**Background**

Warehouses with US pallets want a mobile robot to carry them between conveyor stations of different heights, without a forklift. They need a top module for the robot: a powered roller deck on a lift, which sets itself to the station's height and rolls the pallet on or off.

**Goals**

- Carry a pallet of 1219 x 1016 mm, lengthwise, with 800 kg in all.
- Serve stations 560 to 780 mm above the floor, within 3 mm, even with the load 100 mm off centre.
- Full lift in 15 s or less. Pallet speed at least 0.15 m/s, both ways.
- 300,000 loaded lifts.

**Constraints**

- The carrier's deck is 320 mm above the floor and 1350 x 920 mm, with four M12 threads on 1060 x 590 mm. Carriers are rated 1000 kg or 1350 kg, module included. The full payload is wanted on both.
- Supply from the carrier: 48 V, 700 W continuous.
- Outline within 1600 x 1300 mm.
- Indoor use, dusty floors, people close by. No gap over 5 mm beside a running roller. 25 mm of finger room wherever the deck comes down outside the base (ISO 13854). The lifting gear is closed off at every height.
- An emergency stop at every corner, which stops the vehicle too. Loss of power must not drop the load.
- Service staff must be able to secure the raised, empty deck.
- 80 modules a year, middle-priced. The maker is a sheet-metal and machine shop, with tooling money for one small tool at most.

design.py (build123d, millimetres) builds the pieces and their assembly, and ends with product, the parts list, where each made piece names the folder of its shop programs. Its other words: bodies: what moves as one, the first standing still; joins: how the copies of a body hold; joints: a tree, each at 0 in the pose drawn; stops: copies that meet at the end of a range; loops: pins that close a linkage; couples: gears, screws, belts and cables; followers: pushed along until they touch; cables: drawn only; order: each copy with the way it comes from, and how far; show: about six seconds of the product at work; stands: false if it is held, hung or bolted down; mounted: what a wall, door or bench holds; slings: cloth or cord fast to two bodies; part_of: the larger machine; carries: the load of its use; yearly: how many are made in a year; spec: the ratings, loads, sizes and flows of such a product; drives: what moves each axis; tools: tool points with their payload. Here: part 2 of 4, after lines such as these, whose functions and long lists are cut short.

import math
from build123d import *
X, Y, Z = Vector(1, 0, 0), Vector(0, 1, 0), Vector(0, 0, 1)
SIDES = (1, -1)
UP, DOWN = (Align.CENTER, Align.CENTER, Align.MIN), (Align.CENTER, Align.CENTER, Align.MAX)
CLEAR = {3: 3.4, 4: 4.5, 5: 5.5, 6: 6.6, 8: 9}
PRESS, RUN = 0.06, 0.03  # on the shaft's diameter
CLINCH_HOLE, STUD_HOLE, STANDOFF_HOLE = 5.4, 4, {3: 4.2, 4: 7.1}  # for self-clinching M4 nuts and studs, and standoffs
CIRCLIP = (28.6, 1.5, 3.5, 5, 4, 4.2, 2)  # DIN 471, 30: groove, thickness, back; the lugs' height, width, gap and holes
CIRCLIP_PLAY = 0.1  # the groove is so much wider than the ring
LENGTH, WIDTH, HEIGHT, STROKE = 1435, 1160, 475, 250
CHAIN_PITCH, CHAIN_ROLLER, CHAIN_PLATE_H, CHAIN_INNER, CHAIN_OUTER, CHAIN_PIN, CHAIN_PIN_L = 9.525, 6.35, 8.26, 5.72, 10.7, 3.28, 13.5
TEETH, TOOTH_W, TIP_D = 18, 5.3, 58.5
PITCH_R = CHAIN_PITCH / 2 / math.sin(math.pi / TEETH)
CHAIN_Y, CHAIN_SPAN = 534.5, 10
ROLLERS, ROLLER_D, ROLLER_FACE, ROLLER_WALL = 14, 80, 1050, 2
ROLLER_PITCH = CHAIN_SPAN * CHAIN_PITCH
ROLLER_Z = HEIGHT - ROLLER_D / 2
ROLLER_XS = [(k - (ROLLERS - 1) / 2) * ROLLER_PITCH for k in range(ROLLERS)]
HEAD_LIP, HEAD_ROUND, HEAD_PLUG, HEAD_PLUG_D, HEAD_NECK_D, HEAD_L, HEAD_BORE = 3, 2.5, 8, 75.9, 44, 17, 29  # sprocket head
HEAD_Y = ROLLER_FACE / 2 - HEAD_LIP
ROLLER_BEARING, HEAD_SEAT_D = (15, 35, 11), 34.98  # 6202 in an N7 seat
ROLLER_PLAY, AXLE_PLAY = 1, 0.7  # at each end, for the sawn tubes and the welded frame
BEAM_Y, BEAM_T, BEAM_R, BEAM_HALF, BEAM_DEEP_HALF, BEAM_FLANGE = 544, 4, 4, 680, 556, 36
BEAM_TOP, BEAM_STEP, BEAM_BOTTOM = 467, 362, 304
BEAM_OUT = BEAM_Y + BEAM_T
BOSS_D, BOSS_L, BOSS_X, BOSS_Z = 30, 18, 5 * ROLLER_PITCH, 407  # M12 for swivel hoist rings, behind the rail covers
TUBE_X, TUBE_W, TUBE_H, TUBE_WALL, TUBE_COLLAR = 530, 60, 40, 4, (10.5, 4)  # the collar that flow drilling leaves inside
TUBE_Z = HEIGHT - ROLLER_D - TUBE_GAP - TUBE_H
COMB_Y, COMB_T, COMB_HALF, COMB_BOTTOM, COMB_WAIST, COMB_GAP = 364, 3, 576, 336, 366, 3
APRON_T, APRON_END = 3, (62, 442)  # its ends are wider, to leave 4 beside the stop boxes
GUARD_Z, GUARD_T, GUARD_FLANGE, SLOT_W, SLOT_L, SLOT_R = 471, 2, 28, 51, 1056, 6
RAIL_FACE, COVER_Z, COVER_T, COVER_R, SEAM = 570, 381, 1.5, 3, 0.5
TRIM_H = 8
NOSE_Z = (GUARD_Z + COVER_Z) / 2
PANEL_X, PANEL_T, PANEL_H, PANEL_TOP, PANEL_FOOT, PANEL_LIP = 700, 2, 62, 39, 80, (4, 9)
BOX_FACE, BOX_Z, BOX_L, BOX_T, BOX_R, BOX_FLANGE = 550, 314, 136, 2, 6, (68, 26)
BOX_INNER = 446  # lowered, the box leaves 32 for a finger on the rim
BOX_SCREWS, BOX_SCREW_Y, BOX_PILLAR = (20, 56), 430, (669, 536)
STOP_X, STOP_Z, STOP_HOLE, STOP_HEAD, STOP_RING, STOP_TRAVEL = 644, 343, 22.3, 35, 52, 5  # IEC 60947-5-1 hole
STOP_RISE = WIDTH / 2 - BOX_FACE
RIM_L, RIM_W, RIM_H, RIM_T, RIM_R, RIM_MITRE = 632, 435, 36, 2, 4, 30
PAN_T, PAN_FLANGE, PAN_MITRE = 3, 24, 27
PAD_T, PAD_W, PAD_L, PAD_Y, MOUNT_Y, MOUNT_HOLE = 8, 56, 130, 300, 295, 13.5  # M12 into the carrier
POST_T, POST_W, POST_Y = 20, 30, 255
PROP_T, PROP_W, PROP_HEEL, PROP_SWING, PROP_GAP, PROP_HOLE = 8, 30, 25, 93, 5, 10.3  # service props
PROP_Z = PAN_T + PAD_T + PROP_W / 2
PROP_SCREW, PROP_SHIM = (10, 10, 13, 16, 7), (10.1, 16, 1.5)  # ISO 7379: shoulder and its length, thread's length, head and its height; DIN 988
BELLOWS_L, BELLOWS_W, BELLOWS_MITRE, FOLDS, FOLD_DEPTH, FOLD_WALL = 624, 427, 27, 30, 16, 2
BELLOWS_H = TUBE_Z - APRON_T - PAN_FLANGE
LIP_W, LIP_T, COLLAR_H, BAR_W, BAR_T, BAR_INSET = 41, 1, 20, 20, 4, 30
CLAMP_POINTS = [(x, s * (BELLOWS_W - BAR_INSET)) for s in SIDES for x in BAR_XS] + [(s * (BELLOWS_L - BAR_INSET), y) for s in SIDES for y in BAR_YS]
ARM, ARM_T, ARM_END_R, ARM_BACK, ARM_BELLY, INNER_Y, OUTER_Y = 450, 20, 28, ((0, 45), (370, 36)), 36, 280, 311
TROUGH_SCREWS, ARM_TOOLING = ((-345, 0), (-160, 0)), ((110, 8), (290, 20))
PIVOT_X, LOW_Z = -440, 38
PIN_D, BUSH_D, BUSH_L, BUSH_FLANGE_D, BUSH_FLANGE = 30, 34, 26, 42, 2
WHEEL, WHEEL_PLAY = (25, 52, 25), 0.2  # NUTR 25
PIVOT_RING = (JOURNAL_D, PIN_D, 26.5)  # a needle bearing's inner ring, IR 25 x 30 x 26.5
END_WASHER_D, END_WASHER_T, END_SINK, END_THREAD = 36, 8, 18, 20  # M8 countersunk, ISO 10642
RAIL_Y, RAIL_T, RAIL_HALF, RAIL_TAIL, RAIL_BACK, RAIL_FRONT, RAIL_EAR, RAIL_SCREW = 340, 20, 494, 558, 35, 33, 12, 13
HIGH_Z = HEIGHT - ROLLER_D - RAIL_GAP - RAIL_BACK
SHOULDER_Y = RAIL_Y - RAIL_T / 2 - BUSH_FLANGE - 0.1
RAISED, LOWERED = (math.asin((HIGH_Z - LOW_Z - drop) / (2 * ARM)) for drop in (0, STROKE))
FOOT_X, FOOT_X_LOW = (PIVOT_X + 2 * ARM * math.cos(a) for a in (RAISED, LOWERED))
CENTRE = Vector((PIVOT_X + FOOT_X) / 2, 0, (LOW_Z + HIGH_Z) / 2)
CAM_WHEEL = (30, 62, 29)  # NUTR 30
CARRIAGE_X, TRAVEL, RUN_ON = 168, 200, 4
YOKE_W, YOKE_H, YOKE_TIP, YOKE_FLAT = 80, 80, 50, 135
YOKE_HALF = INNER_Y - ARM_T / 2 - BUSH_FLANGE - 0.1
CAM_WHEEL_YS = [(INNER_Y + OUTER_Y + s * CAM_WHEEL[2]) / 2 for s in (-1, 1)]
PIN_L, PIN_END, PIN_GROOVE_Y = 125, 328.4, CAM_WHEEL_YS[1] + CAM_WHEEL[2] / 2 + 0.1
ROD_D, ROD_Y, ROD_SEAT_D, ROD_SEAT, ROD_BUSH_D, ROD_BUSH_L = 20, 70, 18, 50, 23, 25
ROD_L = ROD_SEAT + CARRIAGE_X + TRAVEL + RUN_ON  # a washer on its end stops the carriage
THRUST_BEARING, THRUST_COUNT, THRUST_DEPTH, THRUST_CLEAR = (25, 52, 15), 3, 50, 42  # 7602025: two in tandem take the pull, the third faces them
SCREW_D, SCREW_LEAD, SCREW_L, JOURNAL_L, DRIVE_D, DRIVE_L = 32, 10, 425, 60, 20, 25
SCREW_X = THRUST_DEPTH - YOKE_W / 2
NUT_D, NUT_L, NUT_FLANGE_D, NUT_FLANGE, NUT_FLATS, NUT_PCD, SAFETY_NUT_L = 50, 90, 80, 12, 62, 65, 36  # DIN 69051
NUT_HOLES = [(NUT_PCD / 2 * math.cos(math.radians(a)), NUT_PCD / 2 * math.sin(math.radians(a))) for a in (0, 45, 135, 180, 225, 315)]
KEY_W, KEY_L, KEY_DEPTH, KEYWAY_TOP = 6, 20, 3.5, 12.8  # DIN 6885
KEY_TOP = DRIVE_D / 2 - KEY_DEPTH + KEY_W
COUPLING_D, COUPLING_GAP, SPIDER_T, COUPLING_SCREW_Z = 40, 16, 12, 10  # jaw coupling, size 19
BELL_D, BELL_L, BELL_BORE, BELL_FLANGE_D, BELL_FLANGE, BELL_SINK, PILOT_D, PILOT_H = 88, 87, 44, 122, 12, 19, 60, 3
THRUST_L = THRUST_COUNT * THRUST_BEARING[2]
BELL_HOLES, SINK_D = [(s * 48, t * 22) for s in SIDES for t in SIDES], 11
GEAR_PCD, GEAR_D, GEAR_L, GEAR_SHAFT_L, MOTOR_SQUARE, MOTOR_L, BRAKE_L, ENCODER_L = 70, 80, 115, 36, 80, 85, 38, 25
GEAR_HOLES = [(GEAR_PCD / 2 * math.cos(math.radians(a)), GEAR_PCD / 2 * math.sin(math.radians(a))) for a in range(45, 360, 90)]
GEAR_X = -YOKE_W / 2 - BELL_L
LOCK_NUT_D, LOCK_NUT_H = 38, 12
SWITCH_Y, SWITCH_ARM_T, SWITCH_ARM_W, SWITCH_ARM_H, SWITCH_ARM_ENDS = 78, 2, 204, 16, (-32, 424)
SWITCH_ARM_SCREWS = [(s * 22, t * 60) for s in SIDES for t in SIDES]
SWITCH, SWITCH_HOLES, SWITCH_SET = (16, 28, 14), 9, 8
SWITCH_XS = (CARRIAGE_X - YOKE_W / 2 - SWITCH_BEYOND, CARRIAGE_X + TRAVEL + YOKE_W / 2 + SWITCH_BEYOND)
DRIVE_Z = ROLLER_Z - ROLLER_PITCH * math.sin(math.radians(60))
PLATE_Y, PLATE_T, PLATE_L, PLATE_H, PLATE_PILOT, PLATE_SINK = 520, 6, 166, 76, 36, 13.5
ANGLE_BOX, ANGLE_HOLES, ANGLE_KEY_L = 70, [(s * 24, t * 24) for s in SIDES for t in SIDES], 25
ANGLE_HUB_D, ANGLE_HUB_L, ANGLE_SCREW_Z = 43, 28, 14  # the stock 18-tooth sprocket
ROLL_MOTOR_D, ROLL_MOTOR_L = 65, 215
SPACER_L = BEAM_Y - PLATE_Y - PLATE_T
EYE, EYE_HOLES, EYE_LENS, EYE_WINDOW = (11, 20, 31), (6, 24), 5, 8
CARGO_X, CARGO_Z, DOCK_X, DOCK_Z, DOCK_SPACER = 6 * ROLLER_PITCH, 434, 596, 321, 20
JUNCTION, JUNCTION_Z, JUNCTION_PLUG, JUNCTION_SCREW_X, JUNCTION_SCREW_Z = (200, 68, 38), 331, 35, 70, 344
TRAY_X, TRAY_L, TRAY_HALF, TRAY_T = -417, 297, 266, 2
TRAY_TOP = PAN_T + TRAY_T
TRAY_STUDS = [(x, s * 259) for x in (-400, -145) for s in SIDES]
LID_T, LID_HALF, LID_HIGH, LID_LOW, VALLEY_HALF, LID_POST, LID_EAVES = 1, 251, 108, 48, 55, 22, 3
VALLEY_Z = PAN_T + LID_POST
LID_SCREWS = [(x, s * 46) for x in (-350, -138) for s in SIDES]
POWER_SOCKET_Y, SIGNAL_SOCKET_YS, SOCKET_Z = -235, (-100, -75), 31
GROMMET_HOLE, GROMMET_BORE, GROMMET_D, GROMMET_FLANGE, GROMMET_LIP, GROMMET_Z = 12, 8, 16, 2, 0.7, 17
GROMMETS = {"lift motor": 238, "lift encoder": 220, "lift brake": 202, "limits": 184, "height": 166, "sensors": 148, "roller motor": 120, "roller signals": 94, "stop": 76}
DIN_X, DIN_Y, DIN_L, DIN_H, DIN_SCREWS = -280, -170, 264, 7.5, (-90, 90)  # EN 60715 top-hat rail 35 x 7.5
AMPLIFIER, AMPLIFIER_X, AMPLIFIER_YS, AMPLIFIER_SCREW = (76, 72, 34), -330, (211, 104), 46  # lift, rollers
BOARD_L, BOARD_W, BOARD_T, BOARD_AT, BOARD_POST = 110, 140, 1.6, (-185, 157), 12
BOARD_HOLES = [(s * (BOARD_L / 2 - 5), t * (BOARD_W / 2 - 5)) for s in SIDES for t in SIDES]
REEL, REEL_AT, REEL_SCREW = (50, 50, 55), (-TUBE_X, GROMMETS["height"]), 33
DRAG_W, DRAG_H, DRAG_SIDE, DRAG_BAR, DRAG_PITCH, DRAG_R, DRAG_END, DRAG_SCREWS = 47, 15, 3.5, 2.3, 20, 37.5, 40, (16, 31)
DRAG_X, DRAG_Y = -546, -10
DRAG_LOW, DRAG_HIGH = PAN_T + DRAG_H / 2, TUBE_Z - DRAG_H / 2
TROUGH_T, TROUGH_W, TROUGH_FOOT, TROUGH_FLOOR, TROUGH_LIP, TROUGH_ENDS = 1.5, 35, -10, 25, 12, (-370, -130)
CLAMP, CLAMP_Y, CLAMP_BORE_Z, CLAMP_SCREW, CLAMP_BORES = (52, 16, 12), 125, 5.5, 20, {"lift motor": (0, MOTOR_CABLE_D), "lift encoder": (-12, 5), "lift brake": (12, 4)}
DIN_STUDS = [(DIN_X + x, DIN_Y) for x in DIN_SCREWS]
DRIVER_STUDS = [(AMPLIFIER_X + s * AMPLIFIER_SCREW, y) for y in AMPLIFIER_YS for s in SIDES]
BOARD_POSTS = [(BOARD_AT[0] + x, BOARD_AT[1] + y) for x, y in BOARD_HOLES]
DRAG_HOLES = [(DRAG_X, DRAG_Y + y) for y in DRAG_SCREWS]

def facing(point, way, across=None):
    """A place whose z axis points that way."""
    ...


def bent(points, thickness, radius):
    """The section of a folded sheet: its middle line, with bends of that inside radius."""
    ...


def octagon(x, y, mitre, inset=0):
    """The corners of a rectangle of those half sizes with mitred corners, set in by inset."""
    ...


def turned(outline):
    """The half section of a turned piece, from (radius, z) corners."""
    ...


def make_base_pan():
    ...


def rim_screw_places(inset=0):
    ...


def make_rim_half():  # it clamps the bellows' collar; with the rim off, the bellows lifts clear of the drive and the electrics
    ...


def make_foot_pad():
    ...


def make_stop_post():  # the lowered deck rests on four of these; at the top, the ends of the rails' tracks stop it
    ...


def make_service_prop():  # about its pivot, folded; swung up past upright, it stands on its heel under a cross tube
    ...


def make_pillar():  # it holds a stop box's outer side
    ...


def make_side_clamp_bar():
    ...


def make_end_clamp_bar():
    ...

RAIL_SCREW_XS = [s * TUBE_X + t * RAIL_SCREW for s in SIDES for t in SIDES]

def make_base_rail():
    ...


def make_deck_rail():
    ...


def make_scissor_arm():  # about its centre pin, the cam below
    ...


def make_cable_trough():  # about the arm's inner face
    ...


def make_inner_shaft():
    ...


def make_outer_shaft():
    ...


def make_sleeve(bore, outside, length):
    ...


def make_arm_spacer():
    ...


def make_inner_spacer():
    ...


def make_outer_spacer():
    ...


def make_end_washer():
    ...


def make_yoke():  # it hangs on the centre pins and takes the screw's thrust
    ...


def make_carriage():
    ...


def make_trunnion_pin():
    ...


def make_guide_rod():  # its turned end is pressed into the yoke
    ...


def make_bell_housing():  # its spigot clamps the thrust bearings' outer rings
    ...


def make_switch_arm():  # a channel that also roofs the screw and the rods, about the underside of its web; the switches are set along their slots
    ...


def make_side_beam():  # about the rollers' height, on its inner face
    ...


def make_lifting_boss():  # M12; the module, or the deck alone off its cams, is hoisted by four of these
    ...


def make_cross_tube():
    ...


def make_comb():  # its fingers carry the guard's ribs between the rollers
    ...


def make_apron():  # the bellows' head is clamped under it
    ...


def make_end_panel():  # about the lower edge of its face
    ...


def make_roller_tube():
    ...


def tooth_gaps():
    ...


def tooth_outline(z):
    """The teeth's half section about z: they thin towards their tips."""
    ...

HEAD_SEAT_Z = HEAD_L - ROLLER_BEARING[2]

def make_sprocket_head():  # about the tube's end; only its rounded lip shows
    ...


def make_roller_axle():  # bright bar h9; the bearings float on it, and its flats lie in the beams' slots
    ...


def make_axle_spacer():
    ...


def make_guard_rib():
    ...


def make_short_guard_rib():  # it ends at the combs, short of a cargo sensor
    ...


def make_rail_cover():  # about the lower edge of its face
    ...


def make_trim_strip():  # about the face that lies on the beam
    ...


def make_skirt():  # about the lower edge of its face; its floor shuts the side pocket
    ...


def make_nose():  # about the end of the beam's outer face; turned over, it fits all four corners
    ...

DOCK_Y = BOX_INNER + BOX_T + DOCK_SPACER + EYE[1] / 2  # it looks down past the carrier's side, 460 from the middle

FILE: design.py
def make_stop_box_left():  # about its lower outer corner
    h, bend, inner = BOX_T / 2, BOX_R + BOX_T, BOX_INNER - BOX_FACE
    panel, strip, nose = BEAM_STEP - BOX_Z, COVER_Z - TRIM_H - SEAM - BOX_Z, COVER_Z - SEAM - BOX_Z
    low = panel - 3 * BOX_T
    with BuildPart() as box:
        with BuildSketch(Plane.YZ.offset(-BOX_L)):
            add(bent([(inner + h, low), (inner + h, h), (-h, h), (-h, low)], BOX_T, BOX_R))
        extrude(amount=BOX_L - bend)
        with BuildSketch(Plane.XZ.offset(bend)):
            add(bent([(-2 * bend, h), (-h, h), (-h, low)], BOX_T, BOX_R))
        extrude(amount=-inner - 2 * bend)
        with BuildSketch(Plane.XZ):  # the outer wall steps up behind the strip's end
            step = BEAM_HALF + SEAM - PANEL_X
            Polygon((-BOX_L, bend), (0, bend), (0, nose), (step, nose), (step, strip), (-BOX_L, strip), align=None)
        extrude(amount=BOX_T)
        with BuildSketch(Plane.YZ):  # the end wall steps up beside the end panel
            near, far, step = -BOX_T - SEAM, inner + BOX_T + SEAM, SLOT_L / 2 - BOX_FACE
            Polygon((far, bend), (near, bend), (near, nose), (step, nose), (step, panel - SEAM), (far, panel - SEAM), align=None)
        extrude(amount=-BOX_T)
        with BuildSketch(Plane.YZ):  # the flange under the end panel
            add(bent([(inner + h, bend), (inner + h, panel - h), (inner - BOX_FLANGE[1], panel - h)], BOX_T, BOX_T))
        extrude(amount=-BOX_FLANGE[0])
        with Locations((-BOX_FLANGE[0], inner, low)):  # beside the flange, the inner wall rises towards the end panel
            Box(PANEL_FOOT + PANEL_LIP[0] - BOX_FLANGE[0], BOX_T, BOX_T, align=(Align.MAX, Align.MIN, Align.MIN))
        with Locations(*[(-x, BOX_SCREW_Y - BOX_FACE) for x in BOX_SCREWS], (BOX_PILLAR[0] - PANEL_X, BOX_PILLAR[1] - BOX_FACE)):
            Hole(CLEAR[4] / 2)
        with Locations(facing((STOP_X - PANEL_X, 0, STOP_Z - BOX_Z), Y)):
            Hole(STOP_HOLE / 2, BOX_T)
        with Locations((DOCK_X - PANEL_X, DOCK_Y + EYE_LENS - BOX_FACE)):  # the docking sensor's window
            Hole(EYE_WINDOW / 2, BOX_T)
        with Locations(*[facing((DOCK_X - PANEL_X, inner, DOCK_Z + EYE[2] - z - BOX_Z), -Y) for z in EYE_HOLES]):
            Hole(CLEAR[3] / 2, BOX_T)
    return box.part


def make_stop_box_right():
    with BuildPart() as box:
        add(make_stop_box_left())
        mirror(about=Plane.XZ, mode=Mode.REPLACE)
    return box.part


# Electrics

def lid_profile(offset):
    """The lid's section, so far outside its inner face: y and z from one lower edge to the other."""
    side, valley, foot = LID_HALF + offset, VALLEY_HALF - offset, TRAY_TOP + SEAM
    high, dip, low = (z + offset for z in (LID_HIGH, VALLEY_Z, LID_LOW))
    return [(-side, foot), (-side, high), (-valley, high), (-valley, dip), (valley, dip), (valley, low), (side, low), (side, foot)]


def make_tray():  # the floor and the end walls of the control box, where it stands
    h, bend, end = TRAY_T / 2, 2 * TRAY_T, TRAY_X + TRAY_L
    floor, knee = PAN_T + h, PAN_T + 2 * bend
    wall = [(y, max(z, knee)) for y, z in lid_profile(-SEAM)]
    with BuildPart() as tray:
        with Locations((TRAY_X + TRAY_L / 2, 0, PAN_T)):
            Box(TRAY_L - 2 * bend, 2 * TRAY_HALF, TRAY_T, align=UP)
        with BuildSketch(Plane.XZ):
            add(bent([(TRAY_X + h, knee), (TRAY_X + h, floor), (end - h, floor), (end - h, knee)], TRAY_T, TRAY_T))
        extrude(amount=LID_HALF - SEAM, both=True)
        with BuildSketch(Plane.YZ.offset(TRAY_X), Plane.YZ.offset(end - TRAY_T)):
            Polygon(*reversed(wall), align=None)
        extrude(amount=TRAY_T)
        with BuildSketch(Plane.XY.offset(PAN_T)):
            for diameter, points in ((CLEAR[4], TRAY_STUDS), (STUD_HOLE, DIN_STUDS + DRIVER_STUDS), (STANDOFF_HOLE[3], BOARD_POSTS), (STANDOFF_HOLE[4], LID_SCREWS)):
                with Locations(*points):
                    Circle(diameter / 2)
        extrude(amount=TRAY_T, mode=Mode.SUBTRACT)
        for size, ys in ((20, [POWER_SOCKET_Y]), (16, SIGNAL_SOCKET_YS)):
            with Locations(*[facing((end, y, SOCKET_Z), X) for y in ys]):
                Hole(size / 2 + 0.15, TRAY_T)
        with Locations(*[facing((TRAY_X, y, GROMMET_Z), -X) for y in GROMMETS.values()]):
            Hole(GROMMET_HOLE / 2, TRAY_T)
    return tray.part


def make_tray_lid():  # its eaves stand over the end walls; unscrewed, it slides off along x
    with BuildPart() as lid:
        with BuildSketch(Plane.YZ.offset(TRAY_X - LID_EAVES)):
            add(bent(lid_profile(LID_T / 2), LID_T, LID_T))
        extrude(amount=TRAY_L + 2 * LID_EAVES)
        with Locations(*[(x, y, VALLEY_Z + LID_T) for x, y in LID_SCREWS]):
            Hole(CLEAR[4] / 2, LID_T)
    return lid.part


def make_control_board():
    with BuildPart() as board:
        with BuildSketch():
            Rectangle(BOARD_L, BOARD_W)
            with Locations(*BOARD_HOLES):
                Circle(3.2 / 2, mode=Mode.SUBTRACT)
        extrude(amount=BOARD_T)
    return board.part


# Bought parts

CAP_HEAD = {4: (7, 4, 3), 5: (8.5, 5, 4), 6: (10, 6, 5), 8: (13, 8, 6)}  # ISO 4762: across, high, key
BUTTON_HEAD = {3: (5.7, 1.65, 2), 4: (7.6, 2.2, 2.5), 5: (9.5, 2.75, 3), 6: (10.5, 3.3, 4)}  # ISO 7380


def make_screw(size, length, head, key, top):
    with BuildPart() as screw:
        tip = 0.1 * size
        revolve(turned([(0, -length), (size / 2 - tip, -length), (size / 2, tip - length), *head, (0, top)]), Axis.Z)
        with BuildSketch(Plane.XY.offset(top)):
            RegularPolygon(key / 2, 6, major_radius=False)
        extrude(amount=-0.3 * size, mode=Mode.SUBTRACT)
    return screw.part


def make_cap_screw(size, length):
    d, h, key = CAP_HEAD[size]
    return make_screw(size, length, [(size / 2, 0), (d / 2, 0), (d / 2, 0.9 * h), (d / 2 - 0.1 * h, h)], key, h)


def make_button_screw(size, length):
    d, h, key = BUTTON_HEAD[size]
    return make_screw(size, length, [(size / 2, 0), (d / 2, 0), (d / 2, 0.15 * h), (0.42 * d, 0.55 * h), (0.25 * d, h)], key, h)


def make_countersunk_screw(size, length, key):  # ISO 10642
    return make_screw(size, length, [(size / 2, -0.62 * size), (1.12 * size, 0)], key, 0)


def make_stud(length):  # M4, about the sheet's far face
    with BuildPart() as stud:
        Cylinder(STUD_HOLE / 2, length, align=UP)
        chamfer(stud.edges().group_by(Axis.Z)[-1], 0.45)
    return stud.part


def make_insert_nut():  # ISO 10511 M4
    with BuildPart() as nut:
        add(make_hexagon_nut(4, 7, 3.2))
        with Locations((0, 0, 3.2)):
            Cone(3.3, 2.8, 1.8, align=UP)
        Hole(4 / 2)
    return nut.part


def make_set_screw(size, length):  # ISO 4026
    return make_screw(size, length, [(size / 2, 0)], size / 2, 0)


def make_shoulder_screw():  # about its shoulder
    shoulder, length, thread_length, head, height = PROP_SCREW
    return make_screw(8, thread_length, [(8 / 2, 0), (shoulder / 2, 0), (shoulder / 2, length), (head / 2, length), (head / 2, length + height)], 5, length + height)


def make_clinch_nut():
    with BuildPart() as nut:
        Cylinder(7.9 / 2, 2, align=UP)
        Cylinder(CLINCH_HOLE / 2, 0.9, align=DOWN)
        Hole(4 / 2)
    return nut.part


def make_hexagon_nut(size, flats, height):
    with BuildPart() as nut:
        with BuildSketch():
            RegularPolygon(flats / 2, 6, major_radius=False)
            Circle(size / 2, mode=Mode.SUBTRACT)
        extrude(amount=height)
    return nut.part


def make_standoff(size, flats, length, stud, depth):
    with BuildPart() as standoff:
        with BuildSketch():
            RegularPolygon(flats / 2, 6, major_radius=False)
        extrude(amount=length)
        Cylinder(size / 2, stud, align=DOWN)
        with Locations((0, 0, length)):
            Hole(size / 2, depth)
    return standoff.part


DOCK_STANDOFF, M6_STANDOFF = (3, 5.5, DOCK_SPACER, 6, 7), (6, 10, SPACER_L, 10, 12)


def race(bore, outside, width, gap=0):
    """The half section of an inner ring with the groove of its balls, or of the room for it."""
    r, z = bore / 2 + 0.16 * (outside - bore) + gap, width / 2
    return turned([(bore / 2, 0), (r, 0), (r, z - 1.5), (r - 1, z - 1.2), (r - 1, z + 1.2), (r, z + 1.5), (r, width), (bore / 2, width)])


def make_inner_ring(bore, outside, width):
    with BuildPart() as ring:
        revolve(race(bore, outside, width), Axis.Z)
    return ring.part


def make_outer_ring(bore, outside, width):
    """With the balls and seals."""
    with BuildPart() as ring:
        add(make_sleeve(bore, outside, width))
        revolve(race(bore, outside, width, 0.05), Axis.Z, mode=Mode.SUBTRACT)
        with Locations((0, 0, 0), (0, 0, width)):
            Cylinder(outside / 2 - 0.14 * (outside - bore), 0.6, mode=Mode.SUBTRACT)
    return ring.part


def make_pivot_bush():
    with BuildPart() as bush:
        Cylinder((BUSH_D + PRESS) / 2, BUSH_L - BUSH_FLANGE, align=DOWN)
        Cylinder(BUSH_FLANGE_D / 2, BUSH_FLANGE, align=UP)
        Hole(PIN_D / 2 + 0.01)
    return bush.part


def make_track_roller(bore, outside, width):  # its outer ring turns on rollers; one solid
    with BuildPart() as roller:
        Cylinder(outside / 2, width - 1)
        chamfer(roller.edges().filter_by(GeomType.CIRCLE), 0.6)
        Cylinder(0.3 * outside, width)
        Hole(bore / 2)
    return roller.part


def make_circlip():
    groove, thickness, back, lug, wide, gap, hole = CIRCLIP
    r, across = groove / 2, (gap + wide) / 2
    with BuildPart() as ring:
        with BuildSketch() as flat:
            with Locations((0, 0.2 * back)):
                Circle(r + 0.8 * back)
            with Locations(*[(s * across, -0.6 * r) for s in SIDES]):
                Rectangle(wide, r + lug, align=(Align.CENTER, Align.MAX))
            Circle(r + lug, mode=Mode.INTERSECT)
            Circle(r, mode=Mode.SUBTRACT)
            Rectangle(gap, r + 2 * lug, align=(Align.CENTER, Align.MAX), mode=Mode.SUBTRACT)
            fillet(flat.vertices(), 0.15 * back)
            with Locations(*[(s * across, -math.sqrt((r + lug - hole) ** 2 - across ** 2)) for s in SIDES]):
                Circle(hole / 2, mode=Mode.SUBTRACT)
        extrude(amount=thickness)
    return ring.part


def make_key(width, length):
    """It stands on the floor of its keyway, along z."""
    with BuildPart() as key:
        with BuildSketch(Plane.YZ):
            SlotOverall(length, width, rotation=90)
        extrude(amount=width)
    return key.part


SCREW_KEY_Z, GEAR_KEY_Z, ANGLE_KEY_Z = -JOURNAL_L - DRIVE_L / 2, GEAR_SHAFT_L - DRIVE_L / 2, CHAIN_Y - PLATE_Y + (ANGLE_HUB_L - TOOTH_W) / 2


def make_ball_screw():  # about the shoulder on its thrust bearings; without its groove
    with BuildPart() as screw:
        Cylinder(SCREW_D / 2, SCREW_L, align=UP)
        Cylinder(THRUST_BEARING[0] / 2, JOURNAL_L, align=DOWN)
        Cylinder(DRIVE_D / 2 - 0.005, JOURNAL_L + DRIVE_L, align=DOWN)
        ends = screw.edges().filter_by(GeomType.CIRCLE).sort_by(Axis.Z)
        chamfer([ends[0], ends[-1]], 1)
        with Locations((DRIVE_D / 2 - KEY_DEPTH, 0, SCREW_KEY_Z)):
            add(make_key(KEY_W, KEY_L), mode=Mode.SUBTRACT)
    return screw.part


def make_ball_nut():  # about the face of its flange that bears on the carriage
    with BuildPart() as nut:
        Cylinder(NUT_FLANGE_D / 2, NUT_FLANGE, align=UP)
        Box(NUT_FLANGE_D, NUT_FLATS, NUT_FLANGE, align=UP, mode=Mode.INTERSECT)
        with Locations(*NUT_HOLES):
            Hole(CLEAR[8] / 2)
        Cylinder(NUT_D / 2 - 0.01, NUT_L - NUT_FLANGE, align=DOWN)
        chamfer(nut.edges().group_by(Axis.Z)[0], 0.8)
        Hole(SCREW_D / 2 + 0.05)
    return nut.part


def make_safety_nut():  # screwed to the ball nut's end; its solid thread runs clear in the screw's groove until the balls fail
    with BuildPart() as nut:
        Cylinder(NUT_D / 2 - 0.25, SAFETY_NUT_L, align=DOWN)
        chamfer(nut.edges().group_by(Axis.Z)[0], 0.8)
        Hole(SCREW_D / 2 + 0.3)
    return nut.part


def make_lock_nut():  # ZM 25
    bore, r = THRUST_BEARING[0] / 2, LOCK_NUT_D / 2
    with BuildPart() as nut:
        revolve(turned([(bore, 0), (16, 0), (16, 1), (r, 1), (r, LOCK_NUT_H), (bore, LOCK_NUT_H)]), Axis.Z)
        with PolarLocations(r, 4):
            Box(4, 5, LOCK_NUT_H, align=UP, mode=Mode.SUBTRACT)
    return nut.part


def sectors(count, start, half_angle, inside):
    """The jaws or the legs of a coupling."""
    reach = Vector(COUPLING_D, 0)
    with BuildSketch() as star:
        with PolarLocations(0, count, start):
            Polygon((0, 0), reach.rotate(Axis.Z, -half_angle), reach.rotate(Axis.Z, half_angle), align=None)
        Circle(COUPLING_D / 2, mode=Mode.INTERSECT)
        Circle(inside / 2, mode=Mode.SUBTRACT)
    return star.sketch


def make_coupling_hub():  # about its back, the jaws towards +z
    with BuildPart() as hub:
        Cylinder(COUPLING_D / 2, DRIVE_L, align=UP)
        Hole(DRIVE_D / 2)
        Box(KEYWAY_TOP, KEY_W, DRIVE_L, align=(Align.MIN, Align.CENTER, Align.MIN), mode=Mode.SUBTRACT)
        with Locations(facing((COUPLING_D / 2, 0, COUPLING_SCREW_Z), X)):
            Hole(5 / 2, COUPLING_D / 2)
        with BuildSketch(Plane.XY.offset(DRIVE_L)):
            add(sectors(3, 30, 15, DRIVE_D + 1))
        extrude(amount=(COUPLING_GAP + SPIDER_T) / 2)
    return hub.part


def make_coupling_spider():
    with BuildPart() as spider:
        with BuildSketch():
            add(sectors(6, 0, 15, DRIVE_D))
            Circle(DRIVE_D / 2 + 0.4)
            Circle(DRIVE_D / 2 - 1, mode=Mode.SUBTRACT)
        extrude(amount=SPIDER_T / 2, both=True)
        with PolarLocations(0.4 * COUPLING_D, 6):  # the pips that keep the hubs apart
            Cylinder(2, COUPLING_GAP - 0.1)
    return spider.part


def plug(diameter, length):
    """A keyed round socket with its plug on, at each of the current places."""
    Cylinder(diameter / 2 - 1.5, length, align=UP)
    with Locations((0, 0, length / 4)):
        Cylinder(diameter / 2, length / 3, align=UP)


def make_lift_gearbox():  # about its mounting face, the shaft towards +z
    with BuildPart() as case:
        Cylinder(GEAR_D / 2, GEAR_L - 25, align=DOWN)
        with BuildSketch(Plane.XY.offset(-GEAR_L)):
            RectangleRounded(MOTOR_SQUARE, MOTOR_SQUARE, 8)
        extrude(amount=25)
        Cylinder(PILOT_D / 2 - 0.015, PILOT_H, align=UP)
        with Locations((0, 0, PILOT_H)):
            Hole(12.55, 40)
        with Locations(*GEAR_HOLES):
            Hole(6 / 2, 15)
    return case.part


def make_lift_output():
    with BuildPart() as shaft:
        with Locations((0, 0, PILOT_H - 39.9)):
            Cylinder(12.5, 42.8, align=UP)
        Cylinder(DRIVE_D / 2 - 0.005, GEAR_SHAFT_L, align=UP)
        chamfer(shaft.edges().group_by(Axis.Z)[-1], 1)
        with Locations((DRIVE_D / 2 - KEY_DEPTH, 0, GEAR_KEY_Z)):
            add(make_key(KEY_W, KEY_L), mode=Mode.SUBTRACT)
    return shaft.part


def make_lift_motor():
    with BuildPart() as motor:
        with BuildSketch() as section:
            Rectangle(MOTOR_SQUARE, MOTOR_SQUARE)
            chamfer(section.vertices(), 12)
        extrude(amount=-MOTOR_L)
        with BuildSketch():
            RectangleRounded(MOTOR_SQUARE, MOTOR_SQUARE, 8)
        extrude(amount=-10)
        with Locations(facing((MOTOR_SQUARE / 2, 0, 25 - MOTOR_L), X)):
            plug(22, 20)
    return motor.part


def make_lift_brake():
    with BuildPart() as brake:
        Cylinder(38, BRAKE_L, align=DOWN)
        chamfer(brake.edges().group_by(Axis.Z)[0], 2)
        with Locations(facing((37, 0, -BRAKE_L / 2), X)):
            plug(12, 23)
    return brake.part


def make_lift_encoder():
    with BuildPart() as encoder:
        Cylinder(30, ENCODER_L, align=DOWN)
        fillet(encoder.edges().group_by(Axis.Z)[0], 3)
        with Locations(facing((28, 0, -ENCODER_L / 2), X)):
            plug(15, 32)
    return encoder.part


def make_roller_gearbox():  # about its mounting face, the shaft towards +z
    with BuildPart() as case:
        Box(ANGLE_BOX, ANGLE_BOX, ANGLE_BOX, align=DOWN)
        chamfer(case.edges().filter_by(Axis.Z), 5)
        with Locations(facing((0, 0, -ANGLE_BOX / 2), -X)):  # the planetary stages
            Cylinder(ROLL_MOTOR_D / 2 - 1, ANGLE_BOX / 2 + 55, align=UP)
        Cylinder(PLATE_PILOT / 2, 4, align=UP)
        with Locations((0, 0, 4)):
            Hole(12.55, 40)
        with Locations(*ANGLE_HOLES):
            Hole(6 / 2, 13)
    return case.part


ROLL_MOTOR_X = -ANGLE_BOX / 2 - 55
ROLL_MOTOR_PLUGS = (-15, 15)


def make_roller_motor():  # with its Hall sensors, and the brake under its end cap
    with BuildPart() as motor:
        Cylinder(ROLL_MOTOR_D / 2, ROLL_MOTOR_L - 100, align=UP)
        Cylinder(ROLL_MOTOR_D / 2 - 2, ROLL_MOTOR_L - 55, align=UP)
        fillet(motor.edges().group_by(Axis.Z)[-1], 3)
        with Locations(*[(y, 0, ROLL_MOTOR_L - 55) for y in ROLL_MOTOR_PLUGS]):
            plug(18, 25)
    return motor.part


def make_roller_output():
    with BuildPart() as shaft:
        with Locations((0, 0, -35.9)):
            Cylinder(12.5, 35.9 + CHAIN_Y - TOOTH_W / 2 - PLATE_Y, align=UP)
        Cylinder(DRIVE_D / 2 - 0.005, ANGLE_KEY_Z + ANGLE_HUB_L / 2, align=UP)
        chamfer(shaft.edges().group_by(Axis.Z)[-1], 0.5)
        with Locations((DRIVE_D / 2 - KEY_DEPTH, 0, ANGLE_KEY_Z)):
            add(make_key(KEY_W, ANGLE_KEY_L), mode=Mode.SUBTRACT)
    return shaft.part


def make_motor_sprocket():  # about the middle of its teeth
    hub, w = ANGLE_HUB_D / 2, TOOTH_W / 2
    with BuildPart() as sprocket:
        revolve(turned([(0, -w), *tooth_outline(0), (hub, w), (hub, ANGLE_HUB_L - w), (0, ANGLE_HUB_L - w)]), Axis.Z)
        extrude(tooth_gaps(), amount=w, both=True, mode=Mode.SUBTRACT)
        Hole(DRIVE_D / 2)
        Box(KEYWAY_TOP, KEY_W, 2 * ANGLE_HUB_L, align=(Align.MIN, Align.CENTER, Align.CENTER), mode=Mode.SUBTRACT)
        with Locations(facing((hub, 0, ANGLE_SCREW_Z), X)):
            Hole(6 / 2, hub)
    return sprocket.part


def make_chain(wheels):
    """A closed chain round sprockets at those points, clockwise and equal spans apart."""
    pins = []
    for a, b in zip(wheels, wheels[1:] + wheels[:1]):
        way = (b - a).normalized()
        out = way.rotate(Axis.Z, 90) * PITCH_R
        pins += [a + out + way * k * CHAIN_PITCH for k in range(CHAIN_SPAN)]
        pins += [b + out.rotate(Axis.Z, -k * 360 / TEETH) for k in range(TEETH // len(wheels))]
    links = [Location((p + q) / 2, math.degrees(math.atan2(q.Y - p.Y, q.X - p.X))) for p, q in zip(pins, pins[1:] + pins[:1])]
    plate = (CHAIN_OUTER - CHAIN_INNER) / 4
    with BuildPart() as chain:
        for layer, every in enumerate((links[::2], links[1::2])):
            with BuildSketch(*[Plane.XY.offset(s * (CHAIN_INNER / 2 + (layer + 0.5) * plate)) for s in SIDES]):
                with Locations(*every):
                    SlotCenterToCenter(CHAIN_PITCH, CHAIN_PLATE_H - 0.1 * layer)
            extrude(amount=plate / 2 - 0.05, both=True)
        with Locations(*pins):
            Cylinder(CHAIN_ROLLER / 2, CHAIN_INNER + 0.1)
            Cylinder(CHAIN_PIN / 2, CHAIN_PIN_L)
    return chain.part


def make_roller_chain():
    return make_chain([Vector(-ROLLER_PITCH / 2, 0), Vector(ROLLER_PITCH / 2, 0)])


def make_motor_chain():
    return make_chain([Vector(-ROLLER_PITCH / 2, 0), Vector(ROLLER_PITCH / 2, 0), Vector(0, DRIVE_Z - ROLLER_Z)])


def make_bellows():
    step = (BELLOWS_H - 2 * LIP_T) / (2 * FOLDS)

    def pleats(wall):
        return [Face(Wire.make_polygon([(x, y, LIP_T + k * step) for x, y in octagon(BELLOWS_L, BELLOWS_W, BELLOWS_MITRE, wall + k % 2 * FOLD_DEPTH)])) for k in range(2 * FOLDS + 1)]

    with BuildPart() as bellows:
        loft(pleats(0), ruled=True)
        loft(pleats(FOLD_WALL), ruled=True, mode=Mode.SUBTRACT)
        with BuildSketch(Plane.XY.offset(BELLOWS_H - LIP_T)):  # the lip that is clamped under the apron
            Polygon(*octagon(BELLOWS_L, BELLOWS_W, BELLOWS_MITRE), align=None)
            Rectangle(2 * (BELLOWS_L - LIP_W), 2 * (BELLOWS_W - LIP_W), mode=Mode.SUBTRACT)
            with Locations(*CLAMP_POINTS):
                Circle(CLEAR[4] / 2, mode=Mode.SUBTRACT)
        extrude(amount=LIP_T)
        with BuildSketch() as foot:  # the collar that the rim clamps
            Polygon(*octagon(RIM_L, RIM_W, RIM_MITRE, RIM_T), align=None)
            fillet(foot.vertices(), RIM_R)
            Polygon(*octagon(BELLOWS_L, BELLOWS_W, BELLOWS_MITRE, FOLD_WALL), align=None, mode=Mode.SUBTRACT)
        extrude(amount=LIP_T)
        with BuildSketch():
            add(foot.sketch)
            Polygon(*octagon(RIM_L, RIM_W, RIM_MITRE, RIM_T + LIP_T), align=None, mode=Mode.SUBTRACT)
        extrude(amount=-COLLAR_H)
        with Locations(*[Pos(0, 0, -PAN_FLANGE) * place for place in rim_screw_places(RIM_T)]):
            Hole(CLEAR[3] / 2, 2 * LIP_T)
    return bellows.part


STOP_RING_T, STOP_COLLAR, STOP_DEEP = 1.5, 8, 47


def make_stop_body():  # about the panel's face
    with BuildPart() as body:
        with Locations((0, 0, STOP_RING_T)):
            Cylinder(29.5 / 2, STOP_COLLAR - STOP_RING_T, align=UP)
            Cylinder(22 / 2, 13 + STOP_RING_T, align=DOWN)
        with Locations((0, 0, STOP_COLLAR)):
            Hole(9.1, STOP_TRAVEL + 3)
    return body.part


def make_stop_head():
    with BuildPart() as head:
        with Locations((0, 0, STOP_RISE)):
            Cylinder(STOP_HEAD / 2, STOP_RISE - STOP_COLLAR - STOP_TRAVEL, align=DOWN)
            fillet(head.edges().group_by(Axis.Z)[-1], 4)
            Cylinder(9, STOP_RISE - STOP_COLLAR + 2.5, align=DOWN)
    return head.part


def make_stop_contacts():
    with BuildPart() as contacts:
        with Locations((0, 0, -13)):
            Box(29.5, 29.5, 6, align=DOWN)
            with GridLocations(0, 10, 1, 2):
                Box(38, 9.7, STOP_DEEP - 13, align=DOWN)
        with Locations((0, 0, -STOP_DEEP)):
            with GridLocations(28, 10, 2, 2):
                Hole(2.75, 2)
    return contacts.part


def make_eye():
    with BuildPart() as eye:
        Box(*EYE, align=UP)
        chamfer(eye.edges().filter_by(Axis.Z), 1)
        with Locations((0, EYE_LENS, EYE[2])):
            Hole(3.5, 0.5)  # the lens
        with Locations(*[facing((0, 0, z), Y) for z in EYE_HOLES]):
            Hole(3 / 2)
    return eye.part


def make_limit_switch():  # about its back; it senses downwards
    with BuildPart() as switch:
        Box(*SWITCH, align=DOWN)
        chamfer(switch.edges().filter_by(Axis.Z), 1)
        with Locations(*[(0, s * SWITCH_HOLES) for s in SIDES]):
            Hole(3 / 2, 8)
    return switch.part


JUNCTION_PORTS = [(-14, 9), (-32, 9), (-50, 9), (-23, -9), (-41, -9), (-59, -9)]


def make_junction_box():  # about the face that lies on the beam
    with BuildPart() as box:
        Box(*JUNCTION, align=(Align.CENTER, Align.MAX, Align.CENTER))
        fillet(box.edges().filter_by(Axis.X), 3)
        with Locations(*[facing((s * JUNCTION_SCREW_X, 0, JUNCTION_SCREW_Z - JUNCTION_Z), Y) for s in SIDES]):
            Hole(5 / 2, 10)
        with Locations(*[facing((s * JUNCTION[0] / 2, y, z), s * X) for s in SIDES for y, z in JUNCTION_PORTS]):
            plug(15, JUNCTION_PLUG)
    return box.part


def make_height_sensor():
    with BuildPart() as sensor:
        Box(*REEL, align=UP)
        fillet(sensor.edges().filter_by(Axis.X).group_by(Axis.Z)[-1], 10)
        Box(30, 2 * REEL_SCREW + 14, 3, align=UP)
        with Locations((0, 0, REEL[2])):
            Cone(6, 3, 10, align=UP)  # the wire's outlet
        with Locations(facing((REEL[0] / 2, 0, 12), X)):
            plug(15, 25)
        with Locations(*[(0, s * REEL_SCREW) for s in SIDES]):
            Hole(CLEAR[4] / 2)
    return sensor.part


def make_wire_anchor():
    with BuildPart() as anchor:
        with BuildSketch():
            RegularPolygon(4, 6, major_radius=False)
        extrude(amount=12)
        Cylinder(4 / 2, 6, align=DOWN)
    return anchor.part


def make_cable_clamp():  # its two halves, drawn shut on the jackets, as one
    with BuildPart() as clamp:
        Box(*CLAMP, align=UP)
        for x, d in CLAMP_BORES.values():
            with Locations(facing((x, 0, CLAMP_BORE_Z), Y)):
                Hole(d / 2)
        with Locations(*[(s * CLAMP_SCREW, 0) for s in SIDES]):
            Hole(CLEAR[4] / 2)
    return clamp.part


def make_energy_chain():  # where it stands; its links and both brackets as one solid
    y, r = DRAG_Y - DRAG_PITCH, DRAG_R
    bend = [Vector(0, -r).rotate(Axis.Z, -a) + Vector(y, DRAG_LOW + r) for a in (0, 30, 60)]
    rise = round((DRAG_HIGH - DRAG_LOW - 2 * r) / DRAG_PITCH)
    pins = [Vector(DRAG_Y, DRAG_LOW), *bend]
    pins += [Vector(y - r, DRAG_LOW + r + k * (DRAG_HIGH - DRAG_LOW - 2 * r) / rise) for k in range(rise + 1)] + [Vector(p.X, DRAG_LOW + DRAG_HIGH - p.Y) for p in reversed(pins)]
    links = [Location((p + q) / 2, math.degrees(math.atan2(q.Y - p.Y, q.X - p.X))) for p, q in zip(pins, pins[1:])]
    middle, plate, bar = Plane.YZ.offset(DRAG_X), DRAG_SIDE / 2, (DRAG_H - DRAG_BAR) / 2
    with BuildPart() as chain:
        for layer, every in enumerate((links[::2], links[1::2])):
            with BuildSketch(*[middle.offset(s * (DRAG_W / 2 - (1.5 - layer) * plate)) for s in SIDES]):
                with Locations(*every):
                    SlotCenterToCenter(DRAG_PITCH, DRAG_H - 0.2)
            extrude(amount=plate / 2, both=True)
        with BuildSketch(middle):
            with Locations(*links), Locations((0, bar), (0, -bar)):
                Rectangle(4, DRAG_BAR)
            with Locations(*[(DRAG_Y + (DRAG_END + DRAG_H / 2) / 2, z) for z in (DRAG_LOW - bar, DRAG_HIGH + bar)]):  # the brackets' floors
                Rectangle(DRAG_END - DRAG_H / 2, DRAG_BAR)
        extrude(amount=DRAG_W / 2, both=True)
        with Locations(*[(DRAG_X + s * (DRAG_W - plate) / 2, DRAG_Y + DRAG_END / 2, z) for s in SIDES for z in (DRAG_LOW, DRAG_HIGH)]):
            Box(plate, DRAG_END, DRAG_H)
        with Locations(*DRAG_HOLES):
            Cylinder(CLEAR[4] / 2, HEIGHT, align=UP, mode=Mode.SUBTRACT)
    return chain.part


def make_grommet():  # about the wall's outer face; its tapered lip is pushed through
    bore, neck, lip = GROMMET_BORE / 2, GROMMET_HOLE / 2, GROMMET_HOLE / 2 + GROMMET_LIP
    with BuildPart() as grommet:
        revolve(turned([(bore, GROMMET_FLANGE), (GROMMET_D / 2, GROMMET_FLANGE), (GROMMET_D / 2, 0), (neck, 0), (neck, -TRAY_T), (lip, -TRAY_T),
                        (neck - GROMMET_LIP, -TRAY_T - GROMMET_FLANGE), (bore, -TRAY_T - GROMMET_FLANGE)]), Axis.Z)
        fillet(grommet.edges().group_by(Axis.Z)[-1], 0.4 * GROMMET_FLANGE)
    return grommet.part

def make_din_rail():
    with BuildPart() as rail:
        with BuildSketch(Plane.YZ):
            Polygon((-13.5, 0), (13.5, 0), (13.5, 6.5), (17.5, 6.5), (17.5, DIN_H), (12.5, DIN_H), (12.5, 1), (-12.5, 1), (-12.5, DIN_H), (-17.5, DIN_H), (-17.5, 6.5), (-13.5, 6.5), align=None)
        extrude(amount=DIN_L / 2, both=True)
        with Locations(*[(x, 0) for x in DIN_SCREWS]):
            Hole(CLEAR[4] / 2)
    return rail.part


def make_module(width, length, height, poles):
    """Switchgear about the top of its rail, with a row of terminals on each shoulder."""
    with BuildPart() as module:
        Box(width, length, 0.7 * height, align=UP)
        Box(width, 45, height, align=UP)
        with Locations(*[(0, s * 19, 0) for s in SIDES]):  # the clips
            Box(width, 2.8, 3, align=DOWN)
        with Locations(*[(0, s * 18, -1.05) for s in SIDES]):
            Box(width, 2.2, 1.95, align=DOWN)
        with Locations((0, 0, 0.7 * height)):
            with GridLocations(width / poles, length - 12, poles, 2):
                Hole(2.5, 5)
    return module.part


FUSES, CONTACTOR, LIMITER, CONVERTER, RELAY = (54, 80, 64, 3), (45, 64, 58, 4), (35, 90, 58, 3), (52.5, 90, 54.5, 4), (22.5, 100, 90, 3)


def make_amplifier():
    with BuildPart() as amplifier:
        Box(2 * AMPLIFIER_SCREW + 12, AMPLIFIER[1], 3, align=UP)
        Box(*AMPLIFIER, align=UP)
        with Locations((0, 0, AMPLIFIER[2])):
            with GridLocations(8, 0, 8, 1):  # between the fins
                Box(4, AMPLIFIER[1], 8, align=DOWN, mode=Mode.SUBTRACT)
        with Locations(*[(s * (AMPLIFIER[0] / 2 + 4), t * 20, 9) for s in SIDES for t in SIDES]):  # plug-in terminals
            Box(8, 30, 12)
        with Locations(*[(s * AMPLIFIER_SCREW, 0) for s in SIDES]):
            Hole(CLEAR[4] / 2)
    return amplifier.part


SOCKET_DEEP = 18


def make_socket(size):  # about the panel's face
    with BuildPart() as socket:
        add(make_hexagon_nut(size / 2, size + 4, 4))
        Cylinder(size / 2, 14, align=UP)
        Cylinder(size / 2, SOCKET_DEEP, align=DOWN)
        with Locations((0, 0, 14)):
            Hole(size / 2 - 2, 9)
            with Locations((size / 2 - 2, 0)):
                Box(2, 2, 9, align=DOWN)  # the key
    return socket.part


# Where the pieces go

ENDS = [Rot(0, 0, 0), Rot(0, 0, 180)]
CORNERS = [(s, t) for t in SIDES for s in SIDES]
INNER = Pos(CENTRE) * Rot(0, -math.degrees(RAISED), 0)
OUTER = Pos(CENTRE) * Rot(0, math.degrees(RAISED), 0) * Rot(180, 0, 0)
FRAMES = [(INNER, INNER_Y, 1), (OUTER, OUTER_Y, -1)]  # the last: which way the frame's y points
TROUGH = INNER * Pos(0, INNER_Y - ARM_T / 2, 0)
SHAFTS = [(FOOT_X, HIGH_Z), (PIVOT_X, LOW_Z), (FOOT_X, LOW_Z), (PIVOT_X, HIGH_Z)]  # of the inner frame, then of the outer
YOKE, CARRIAGE = Pos(CENTRE), Pos(CENTRE + X * CARRIAGE_X)
SCREW = YOKE * facing((SCREW_X, 0, 0), X, Z)
NUT = CARRIAGE * facing((YOKE_W / 2, 0, 0), X, Y)
GEARBOX = YOKE * facing((GEAR_X, 0, 0), X, Y)
OUTPUT = YOKE * facing((GEAR_X, 0, 0), X, Z)
HUBS = [SCREW * facing((0, 0, -JOURNAL_L), -Z, X), OUTPUT * Pos(0, 0, GEAR_SHAFT_L - DRIVE_L)]
SWITCH_ARM = YOKE * Pos(0, 0, YOKE_H / 2 + SPACER_L)
YOKE_CLAMP = YOKE * facing((-YOKE_W / 2, CLAMP_Y, 0), -X, Z)
END_WASHERS = [facing((x, s * (SHOULDER_Y + (PIVOT_RING if x == PIVOT_X else WHEEL)[2]), z), s * Y) for x, z in SHAFTS for s in SIDES] + [
    YOKE * facing((YOKE_W / 2 - ROD_SEAT + ROD_L, s * ROD_Y, 0), X) for s in SIDES]
PROPS = [end * facing((TUBE_X - POST_T / 2, POST_Y, PROP_Z), -X, -Y) for end in ENDS]
ROLLER_DRIVE = facing((0, PLATE_Y, DRIVE_Z), Y, X)
SPROCKET = ROLLER_DRIVE * Pos(0, 0, CHAIN_Y - PLATE_Y)
HEADS = [facing((x, s * HEAD_Y, ROLLER_Z), s * Y, -s * X) for x in ROLLER_XS for s in SIDES]
GAPS = [k for k in range(1, ROLLERS) if k != ROLLERS // 2]  # the chain after roller k; the motor's chain takes the middle gap
NOSES = [Pos(0, 0, NOSE_Z) * turn * Pos(BEAM_HALF, BEAM_OUT, 0) for turn in (*ENDS, Rot(180, 0, 0), Rot(0, 180, 0))]
STOPS = [facing((s * STOP_X, t * BOX_FACE, STOP_Z), t * Y, X) for s, t in CORNERS]
BAR_Z = TUBE_Z - APRON_T - LIP_T - BAR_T
BOX_PILLARS = [end * Pos(BOX_PILLAR[0], s * BOX_PILLAR[1]) for end in ENDS for s in SIDES]
DOCK_SCREWS = [facing((s * DOCK_X, -BOX_INNER, DOCK_Z + EYE[2] - z), Y) for s in SIDES for z in EYE_HOLES]
SOCKETS = [facing((TRAY_X + TRAY_L, y, SOCKET_Z), X) for y in (POWER_SOCKET_Y, *SIGNAL_SOCKET_YS)]
BOARD = Pos(*BOARD_AT, PAN_T + BOARD_POST)
DIN_TOP = TRAY_TOP + DIN_H
WASHER_T = 1.6

if __name__ == "__main__":
    m3x6, m3x8, m4x6, m4x8, m4x10, m4x12, m5x12, m6x12 = (make_button_screw(*size) for size in ((3, 6), (3, 8), (4, 6), (4, 8), (4, 10), (4, 12), (5, 12), (6, 12)))
    low_stud, short_stud, stud, insert_nut, plain_nut, pillar = make_stud(8), make_stud(10), make_stud(12), make_insert_nut(), make_hexagon_nut(4, 7, 3.2), make_pillar()
    rim_screw, motor_screw, end_screw = make_countersunk_screw(3, 6, 2), make_countersunk_screw(6, 16, 4), make_countersunk_screw(8, 25, 5)
    m4x20, m6x16, m6x25, m6x80, m8x20, m8x30, m8x40 = (make_cap_screw(*size) for size in ((4, 20), (6, 16), (6, 25), (6, 80), (8, 20), (8, 30), (8, 40)))
    clinch_nut, washer, dock_spacer, spacer = make_clinch_nut(), make_sleeve(6.4, 12, WASHER_T), make_standoff(*DOCK_STANDOFF), make_standoff(*M6_STANDOFF)
    board_post, lid_post, grommet = make_sleeve(3, STANDOFF_HOLE[3], BOARD_POST), make_sleeve(4, STANDOFF_HOLE[4], LID_POST), make_grommet()
    rim_half, foot_pad, stop_post, side_bar, end_bar = make_rim_half(), make_foot_pad(), make_stop_post(), make_side_clamp_bar(), make_end_clamp_bar()
    service_prop, prop_shim, prop_screw = make_service_prop(), make_sleeve(*PROP_SHIM), make_shoulder_screw()
    base_rail, deck_rail, arm, pivot_ring, end_washer = make_base_rail(), make_deck_rail(), make_scissor_arm(), make_sleeve(*PIVOT_RING), make_end_washer()
    inner_shaft, outer_shaft, arm_spacer, pin, rod = make_inner_shaft(), make_outer_shaft(), make_arm_spacer(), make_trunnion_pin(), make_guide_rod()
    inner_spacer, outer_spacer, track_roller, cam_roller = make_inner_spacer(), make_outer_spacer(), make_track_roller(*WHEEL), make_track_roller(*CAM_WHEEL)
    pivot_bush, rod_bush, circlip = make_pivot_bush(), make_sleeve(ROD_D + 0.04, ROD_BUSH_D, ROD_BUSH_L), make_circlip()
    thrust_inner, thrust_outer, key, limit_switch = make_inner_ring(*THRUST_BEARING), make_outer_ring(*THRUST_BEARING), make_key(KEY_W, KEY_L), make_limit_switch()
    hub, hub_screw = make_coupling_hub(), make_set_screw(5, 6)
    side_beam, cross_tube, comb, end_panel, boss = make_side_beam(), make_cross_tube(), make_comb(), make_end_panel(), make_lifting_boss()
    tube, head, axle, axle_spacer, rib, short_rib = make_roller_tube(), make_sprocket_head(), make_roller_axle(), make_axle_spacer(), make_guard_rib(), make_short_guard_rib()
    inner_ring, outer_ring, chain = make_inner_ring(*ROLLER_BEARING), make_outer_ring(*ROLLER_BEARING), make_roller_chain()
    cover, strip, skirt, nose, box_left, box_right = make_rail_cover(), make_trim_strip(), make_skirt(), make_nose(), make_stop_box_left(), make_stop_box_right()
    stop_body, stop_head, stop_contacts = make_stop_body(), make_stop_head(), make_stop_contacts()
    stop_ring, stop_nut = make_sleeve(STOP_HOLE, STOP_RING, STOP_RING_T), make_hexagon_nut(22, 26, 6)
    eye, contactor, amplifier = make_eye(), make_module(*CONTACTOR), make_amplifier()
    signal_socket, signal_nut = make_socket(16), make_hexagon_nut(16, 19, 3)

    assembly = Compound(children=[
        Pos(0, 0, 0) * make_base_pan(),  # Base pan-1
        *[Pos(s * TUBE_X, t * PAD_Y, PAN_T) * ENDS[t < 0] * foot_pad for s, t in CORNERS],  # Foot pad
        *[Pos(s * TUBE_X, t * POST_Y, PAN_T + PAD_T) * stop_post for s, t in CORNERS],  # Stop post
        *[place * prop_shim for place in PROPS],  # Prop shim
        *[place * Pos(0, 0, (PROP_SHIM[2] + PROP_SCREW[1] - PROP_T) / 2) * service_prop for place in PROPS],  # Service prop
        *[place * prop_screw for place in PROPS],  # Prop screw
        *[end * rim_half for end in ENDS],  # Rim half
        *[place * rim_screw for place in rim_screw_places()],  # Rim screw
        Pos(0, 0, PAN_FLANGE) * make_bellows(),  # Bellows-1
        *[Pos(0, s * (BELLOWS_W - BAR_INSET), BAR_Z) * side_bar for s in SIDES],  # Side clamp bar
        *[Pos(s * (BELLOWS_L - BAR_INSET), 0, BAR_Z) * Rot(0, 0, 90) * end_bar for s in SIDES],  # End clamp bar
        *[facing((x, y, BAR_Z), -Z) * m4x10 for x, y in CLAMP_POINTS],  # Bar screw
        *[Pos(x, y, TUBE_Z) * clinch_nut for x, y in CLAMP_POINTS],  # Apron nut

        *[Pos(0, s * RAIL_Y, LOW_Z) * base_rail for s in SIDES],  # Base rail
        *[Pos(x, s * RAIL_Y, PAN_T + PAD_T + RAIL_EAR) * m8x20 for s in SIDES for x in RAIL_SCREW_XS],  # Base rail screw
        *[Pos(0, s * RAIL_Y, HIGH_Z) * deck_rail for s in SIDES],  # Deck rail
        *[facing((x, s * RAIL_Y, HIGH_Z - RAIL_FRONT), -Z) * m8x40 for s in SIDES for x in RAIL_SCREW_XS],  # Deck rail screw
        *[facing((PIVOT_X, s * (RAIL_Y - RAIL_T / 2), z), -s * Y) * pivot_bush for z in (LOW_Z, HIGH_Z) for s in SIDES],  # Rail bush
        *[frame * Pos(0, s * y * side, 0) * arm for frame, y, side in FRAMES for s in SIDES],  # Scissor arm
        *[facing(CENTRE + Y * s * (y - ARM_T / 2), -s * Y) * pivot_bush for frame, y, side in FRAMES for s in SIDES],  # Arm bush
        TROUGH * make_cable_trough(),  # Cable trough-1
        *[TROUGH * facing((x, -TROUGH_T, z), -Y) * m6x12 for x, z in TROUGH_SCREWS],  # Trough screw
        *[INNER * facing((s * ARM, 0, 0), Y) * inner_shaft for s in SIDES],  # Inner shaft
        *[OUTER * facing((s * ARM, 0, 0), Y) * outer_shaft for s in SIDES],  # Outer shaft
        *[facing((x, s * (INNER_Y + ARM_T / 2), z), s * Y) * inner_spacer for x, z in SHAFTS[:2] for s in SIDES],  # Inner spacer
        *[facing((x, s * (OUTER_Y + ARM_T / 2), z), s * Y) * outer_spacer for x, z in SHAFTS[2:] for s in SIDES],  # Outer spacer
        *[facing((x, s * (SHOULDER_Y + WHEEL[2] / 2), z), Y) * track_roller for x, z in SHAFTS[::2] for s in SIDES],  # Track roller
        *[facing((x, s * SHOULDER_Y, z), s * Y) * pivot_ring for x, z in SHAFTS[1::2] for s in SIDES],  # Pivot ring
        *[place * end_washer for place in END_WASHERS],  # End washer
        *[place * Pos(0, 0, END_WASHER_T) * end_screw for place in END_WASHERS],  # End screw
        *[YOKE * facing((0, s * (YOKE_HALF + BUSH_L + 0.2), 0), s * Y) * arm_spacer for s in SIDES],  # Arm spacer

        YOKE * make_yoke(),  # Yoke-1
        CARRIAGE * make_carriage(),  # Carriage-1
        *[beam * facing((0, s * (PIN_END - PIN_L), 0), s * Y) * pin for beam in (YOKE, CARRIAGE) for s in SIDES],  # Trunnion pin
        *[CARRIAGE * facing((0, s * y, 0), Y) * cam_roller for y in CAM_WHEEL_YS for s in SIDES],  # Cam roller
        *[CARRIAGE * facing((0, s * (PIN_GROOVE_Y + CIRCLIP_PLAY / 2), 0), s * Y) * circlip for s in SIDES],  # Circlip
        *[YOKE * facing((YOKE_W / 2 - ROD_SEAT, s * ROD_Y, 0), X) * rod for s in SIDES],  # Guide rod
        *[CARRIAGE * facing((t * YOKE_W / 2, s * ROD_Y, 0), -t * X) * rod_bush for s, t in CORNERS],  # Rod bush
        SCREW * make_ball_screw(),  # Ball screw-1
        NUT * make_ball_nut(),  # Ball nut-1
        NUT * Pos(0, 0, NUT_FLANGE - NUT_L) * make_safety_nut(),  # Safety nut-1
        *[NUT * Pos(x, y, NUT_FLANGE) * m8x30 for x, y in NUT_HOLES],  # Nut screw
        *[SCREW * Pos(0, 0, -k * THRUST_BEARING[2]) * thrust_inner for k in range(1, THRUST_COUNT + 1)],  # Thrust bearing inner ring
        *[SCREW * Pos(0, 0, -k * THRUST_BEARING[2]) * thrust_outer for k in range(1, THRUST_COUNT + 1)],  # Thrust bearing outer ring
        SCREW * facing((0, 0, -THRUST_L), -Z) * make_lock_nut(),  # Lock nut-1
        *[shaft * Pos(DRIVE_D / 2 - KEY_DEPTH, 0, z) * key for shaft, z in ((SCREW, SCREW_KEY_Z), (OUTPUT, GEAR_KEY_Z))],  # Coupling key
        *[place * hub for place in HUBS],  # Coupling hub
        *[place * facing((KEY_TOP + 6, 0, COUPLING_SCREW_Z), X) * hub_screw for place in HUBS],  # Coupling screw
        HUBS[0] * Pos(0, 0, DRIVE_L + COUPLING_GAP / 2) * make_coupling_spider(),  # Coupling spider-1
        GEARBOX * Pos(0, 0, BELL_L) * make_bell_housing(),  # Bell housing-1
        *[YOKE * facing((-YOKE_W / 2 - BELL_FLANGE, y, z), -X) * m6x25 for y, z in BELL_HOLES],  # Bell screw
        *[GEARBOX * Pos(x, y, BELL_L - BELL_SINK) * m6x80 for x, y in GEAR_HOLES],  # Gearbox screw
        GEARBOX * make_lift_gearbox(),  # Lift gearbox-1
        OUTPUT * make_lift_output(),  # Lift gearbox shaft-1
        GEARBOX * Pos(0, 0, -GEAR_L) * make_lift_motor(),  # Lift motor-1
        GEARBOX * Pos(0, 0, -GEAR_L - MOTOR_L) * make_lift_brake(),  # Lift brake-1
        GEARBOX * Pos(0, 0, -GEAR_L - MOTOR_L - BRAKE_L) * make_lift_encoder(),  # Lift encoder-1
        SWITCH_ARM * make_switch_arm(),  # Switch arm-1
        *[SWITCH_ARM * Pos(x, y, -SPACER_L) * spacer for x, y in SWITCH_ARM_SCREWS],  # Switch arm spacer
        *[SWITCH_ARM * Pos(x, y, SWITCH_ARM_T) * m6x12 for x, y in SWITCH_ARM_SCREWS],  # Switch arm screw
        *[SWITCH_ARM * Pos(x, SWITCH_Y, 0) * limit_switch for x in SWITCH_XS],  # Limit switch
        *[SWITCH_ARM * Pos(x, SWITCH_Y + s * SWITCH_HOLES, SWITCH_ARM_T) * m3x8 for x in SWITCH_XS for s in SIDES],  # Limit switch screw
        YOKE_CLAMP * make_cable_clamp(),  # Cable clamp-1
        *[YOKE_CLAMP * Pos(s * CLAMP_SCREW, 0, CLAMP[2]) * m4x20 for s in SIDES],  # Cable clamp screw

        *[end * Pos(0, BEAM_Y, ROLLER_Z) * side_beam for end in ENDS],  # Side beam
        *[end * facing((s * BOSS_X, BEAM_OUT, BOSS_Z), Y) * boss for end in ENDS for s in SIDES],  # Lifting boss
        *[Pos(s * TUBE_X, 0, TUBE_Z + TUBE_H / 2) * cross_tube for s in SIDES],  # Cross tube
        *[Pos(0, s * (COMB_Y + COMB_T / 2), ROLLER_Z) * comb for s in SIDES],  # Comb
        Pos(0, 0, TUBE_Z - APRON_T) * make_apron(),  # Apron-1
        *[end * Pos(PANEL_X, 0, BEAM_STEP) * end_panel for end in ENDS],  # End panel
        *[end * Pos(PANEL_X - x, s * BOX_SCREW_Y, BEAM_STEP + PANEL_T) * clinch_nut for end in ENDS for s in SIDES for x in BOX_SCREWS],  # Panel nut

        *[facing((x, 0, ROLLER_Z), Y) * tube for x in ROLLER_XS],  # Roller tube
        *[place * head for place in HEADS],  # Sprocket head
        *[place * Pos(0, 0, HEAD_SEAT_Z) * outer_ring for place in HEADS],  # Roller bearing outer ring
        *[place * Pos(0, 0, HEAD_SEAT_Z) * inner_ring for place in HEADS],  # Roller bearing inner ring
        *[facing((x, 0, ROLLER_Z), Y, X) * axle for x in ROLLER_XS],  # Roller axle
        *[place * Pos(0, 0, HEAD_L + ROLLER_PLAY / 2) * axle_spacer for place in HEADS],  # Axle spacer
        *[facing((ROLLER_XS[k] - ROLLER_PITCH / 2, CHAIN_Y if k % 2 else -CHAIN_Y, ROLLER_Z), -Y, X) * chain for k in GAPS],  # Roller chain
        facing((0, CHAIN_Y, ROLLER_Z), -Y, X) * make_motor_chain(),  # Motor chain-1
        ROLLER_DRIVE * make_roller_gearbox(),  # Roller gearbox-1
        ROLLER_DRIVE * make_roller_output(),  # Roller gearbox shaft-1
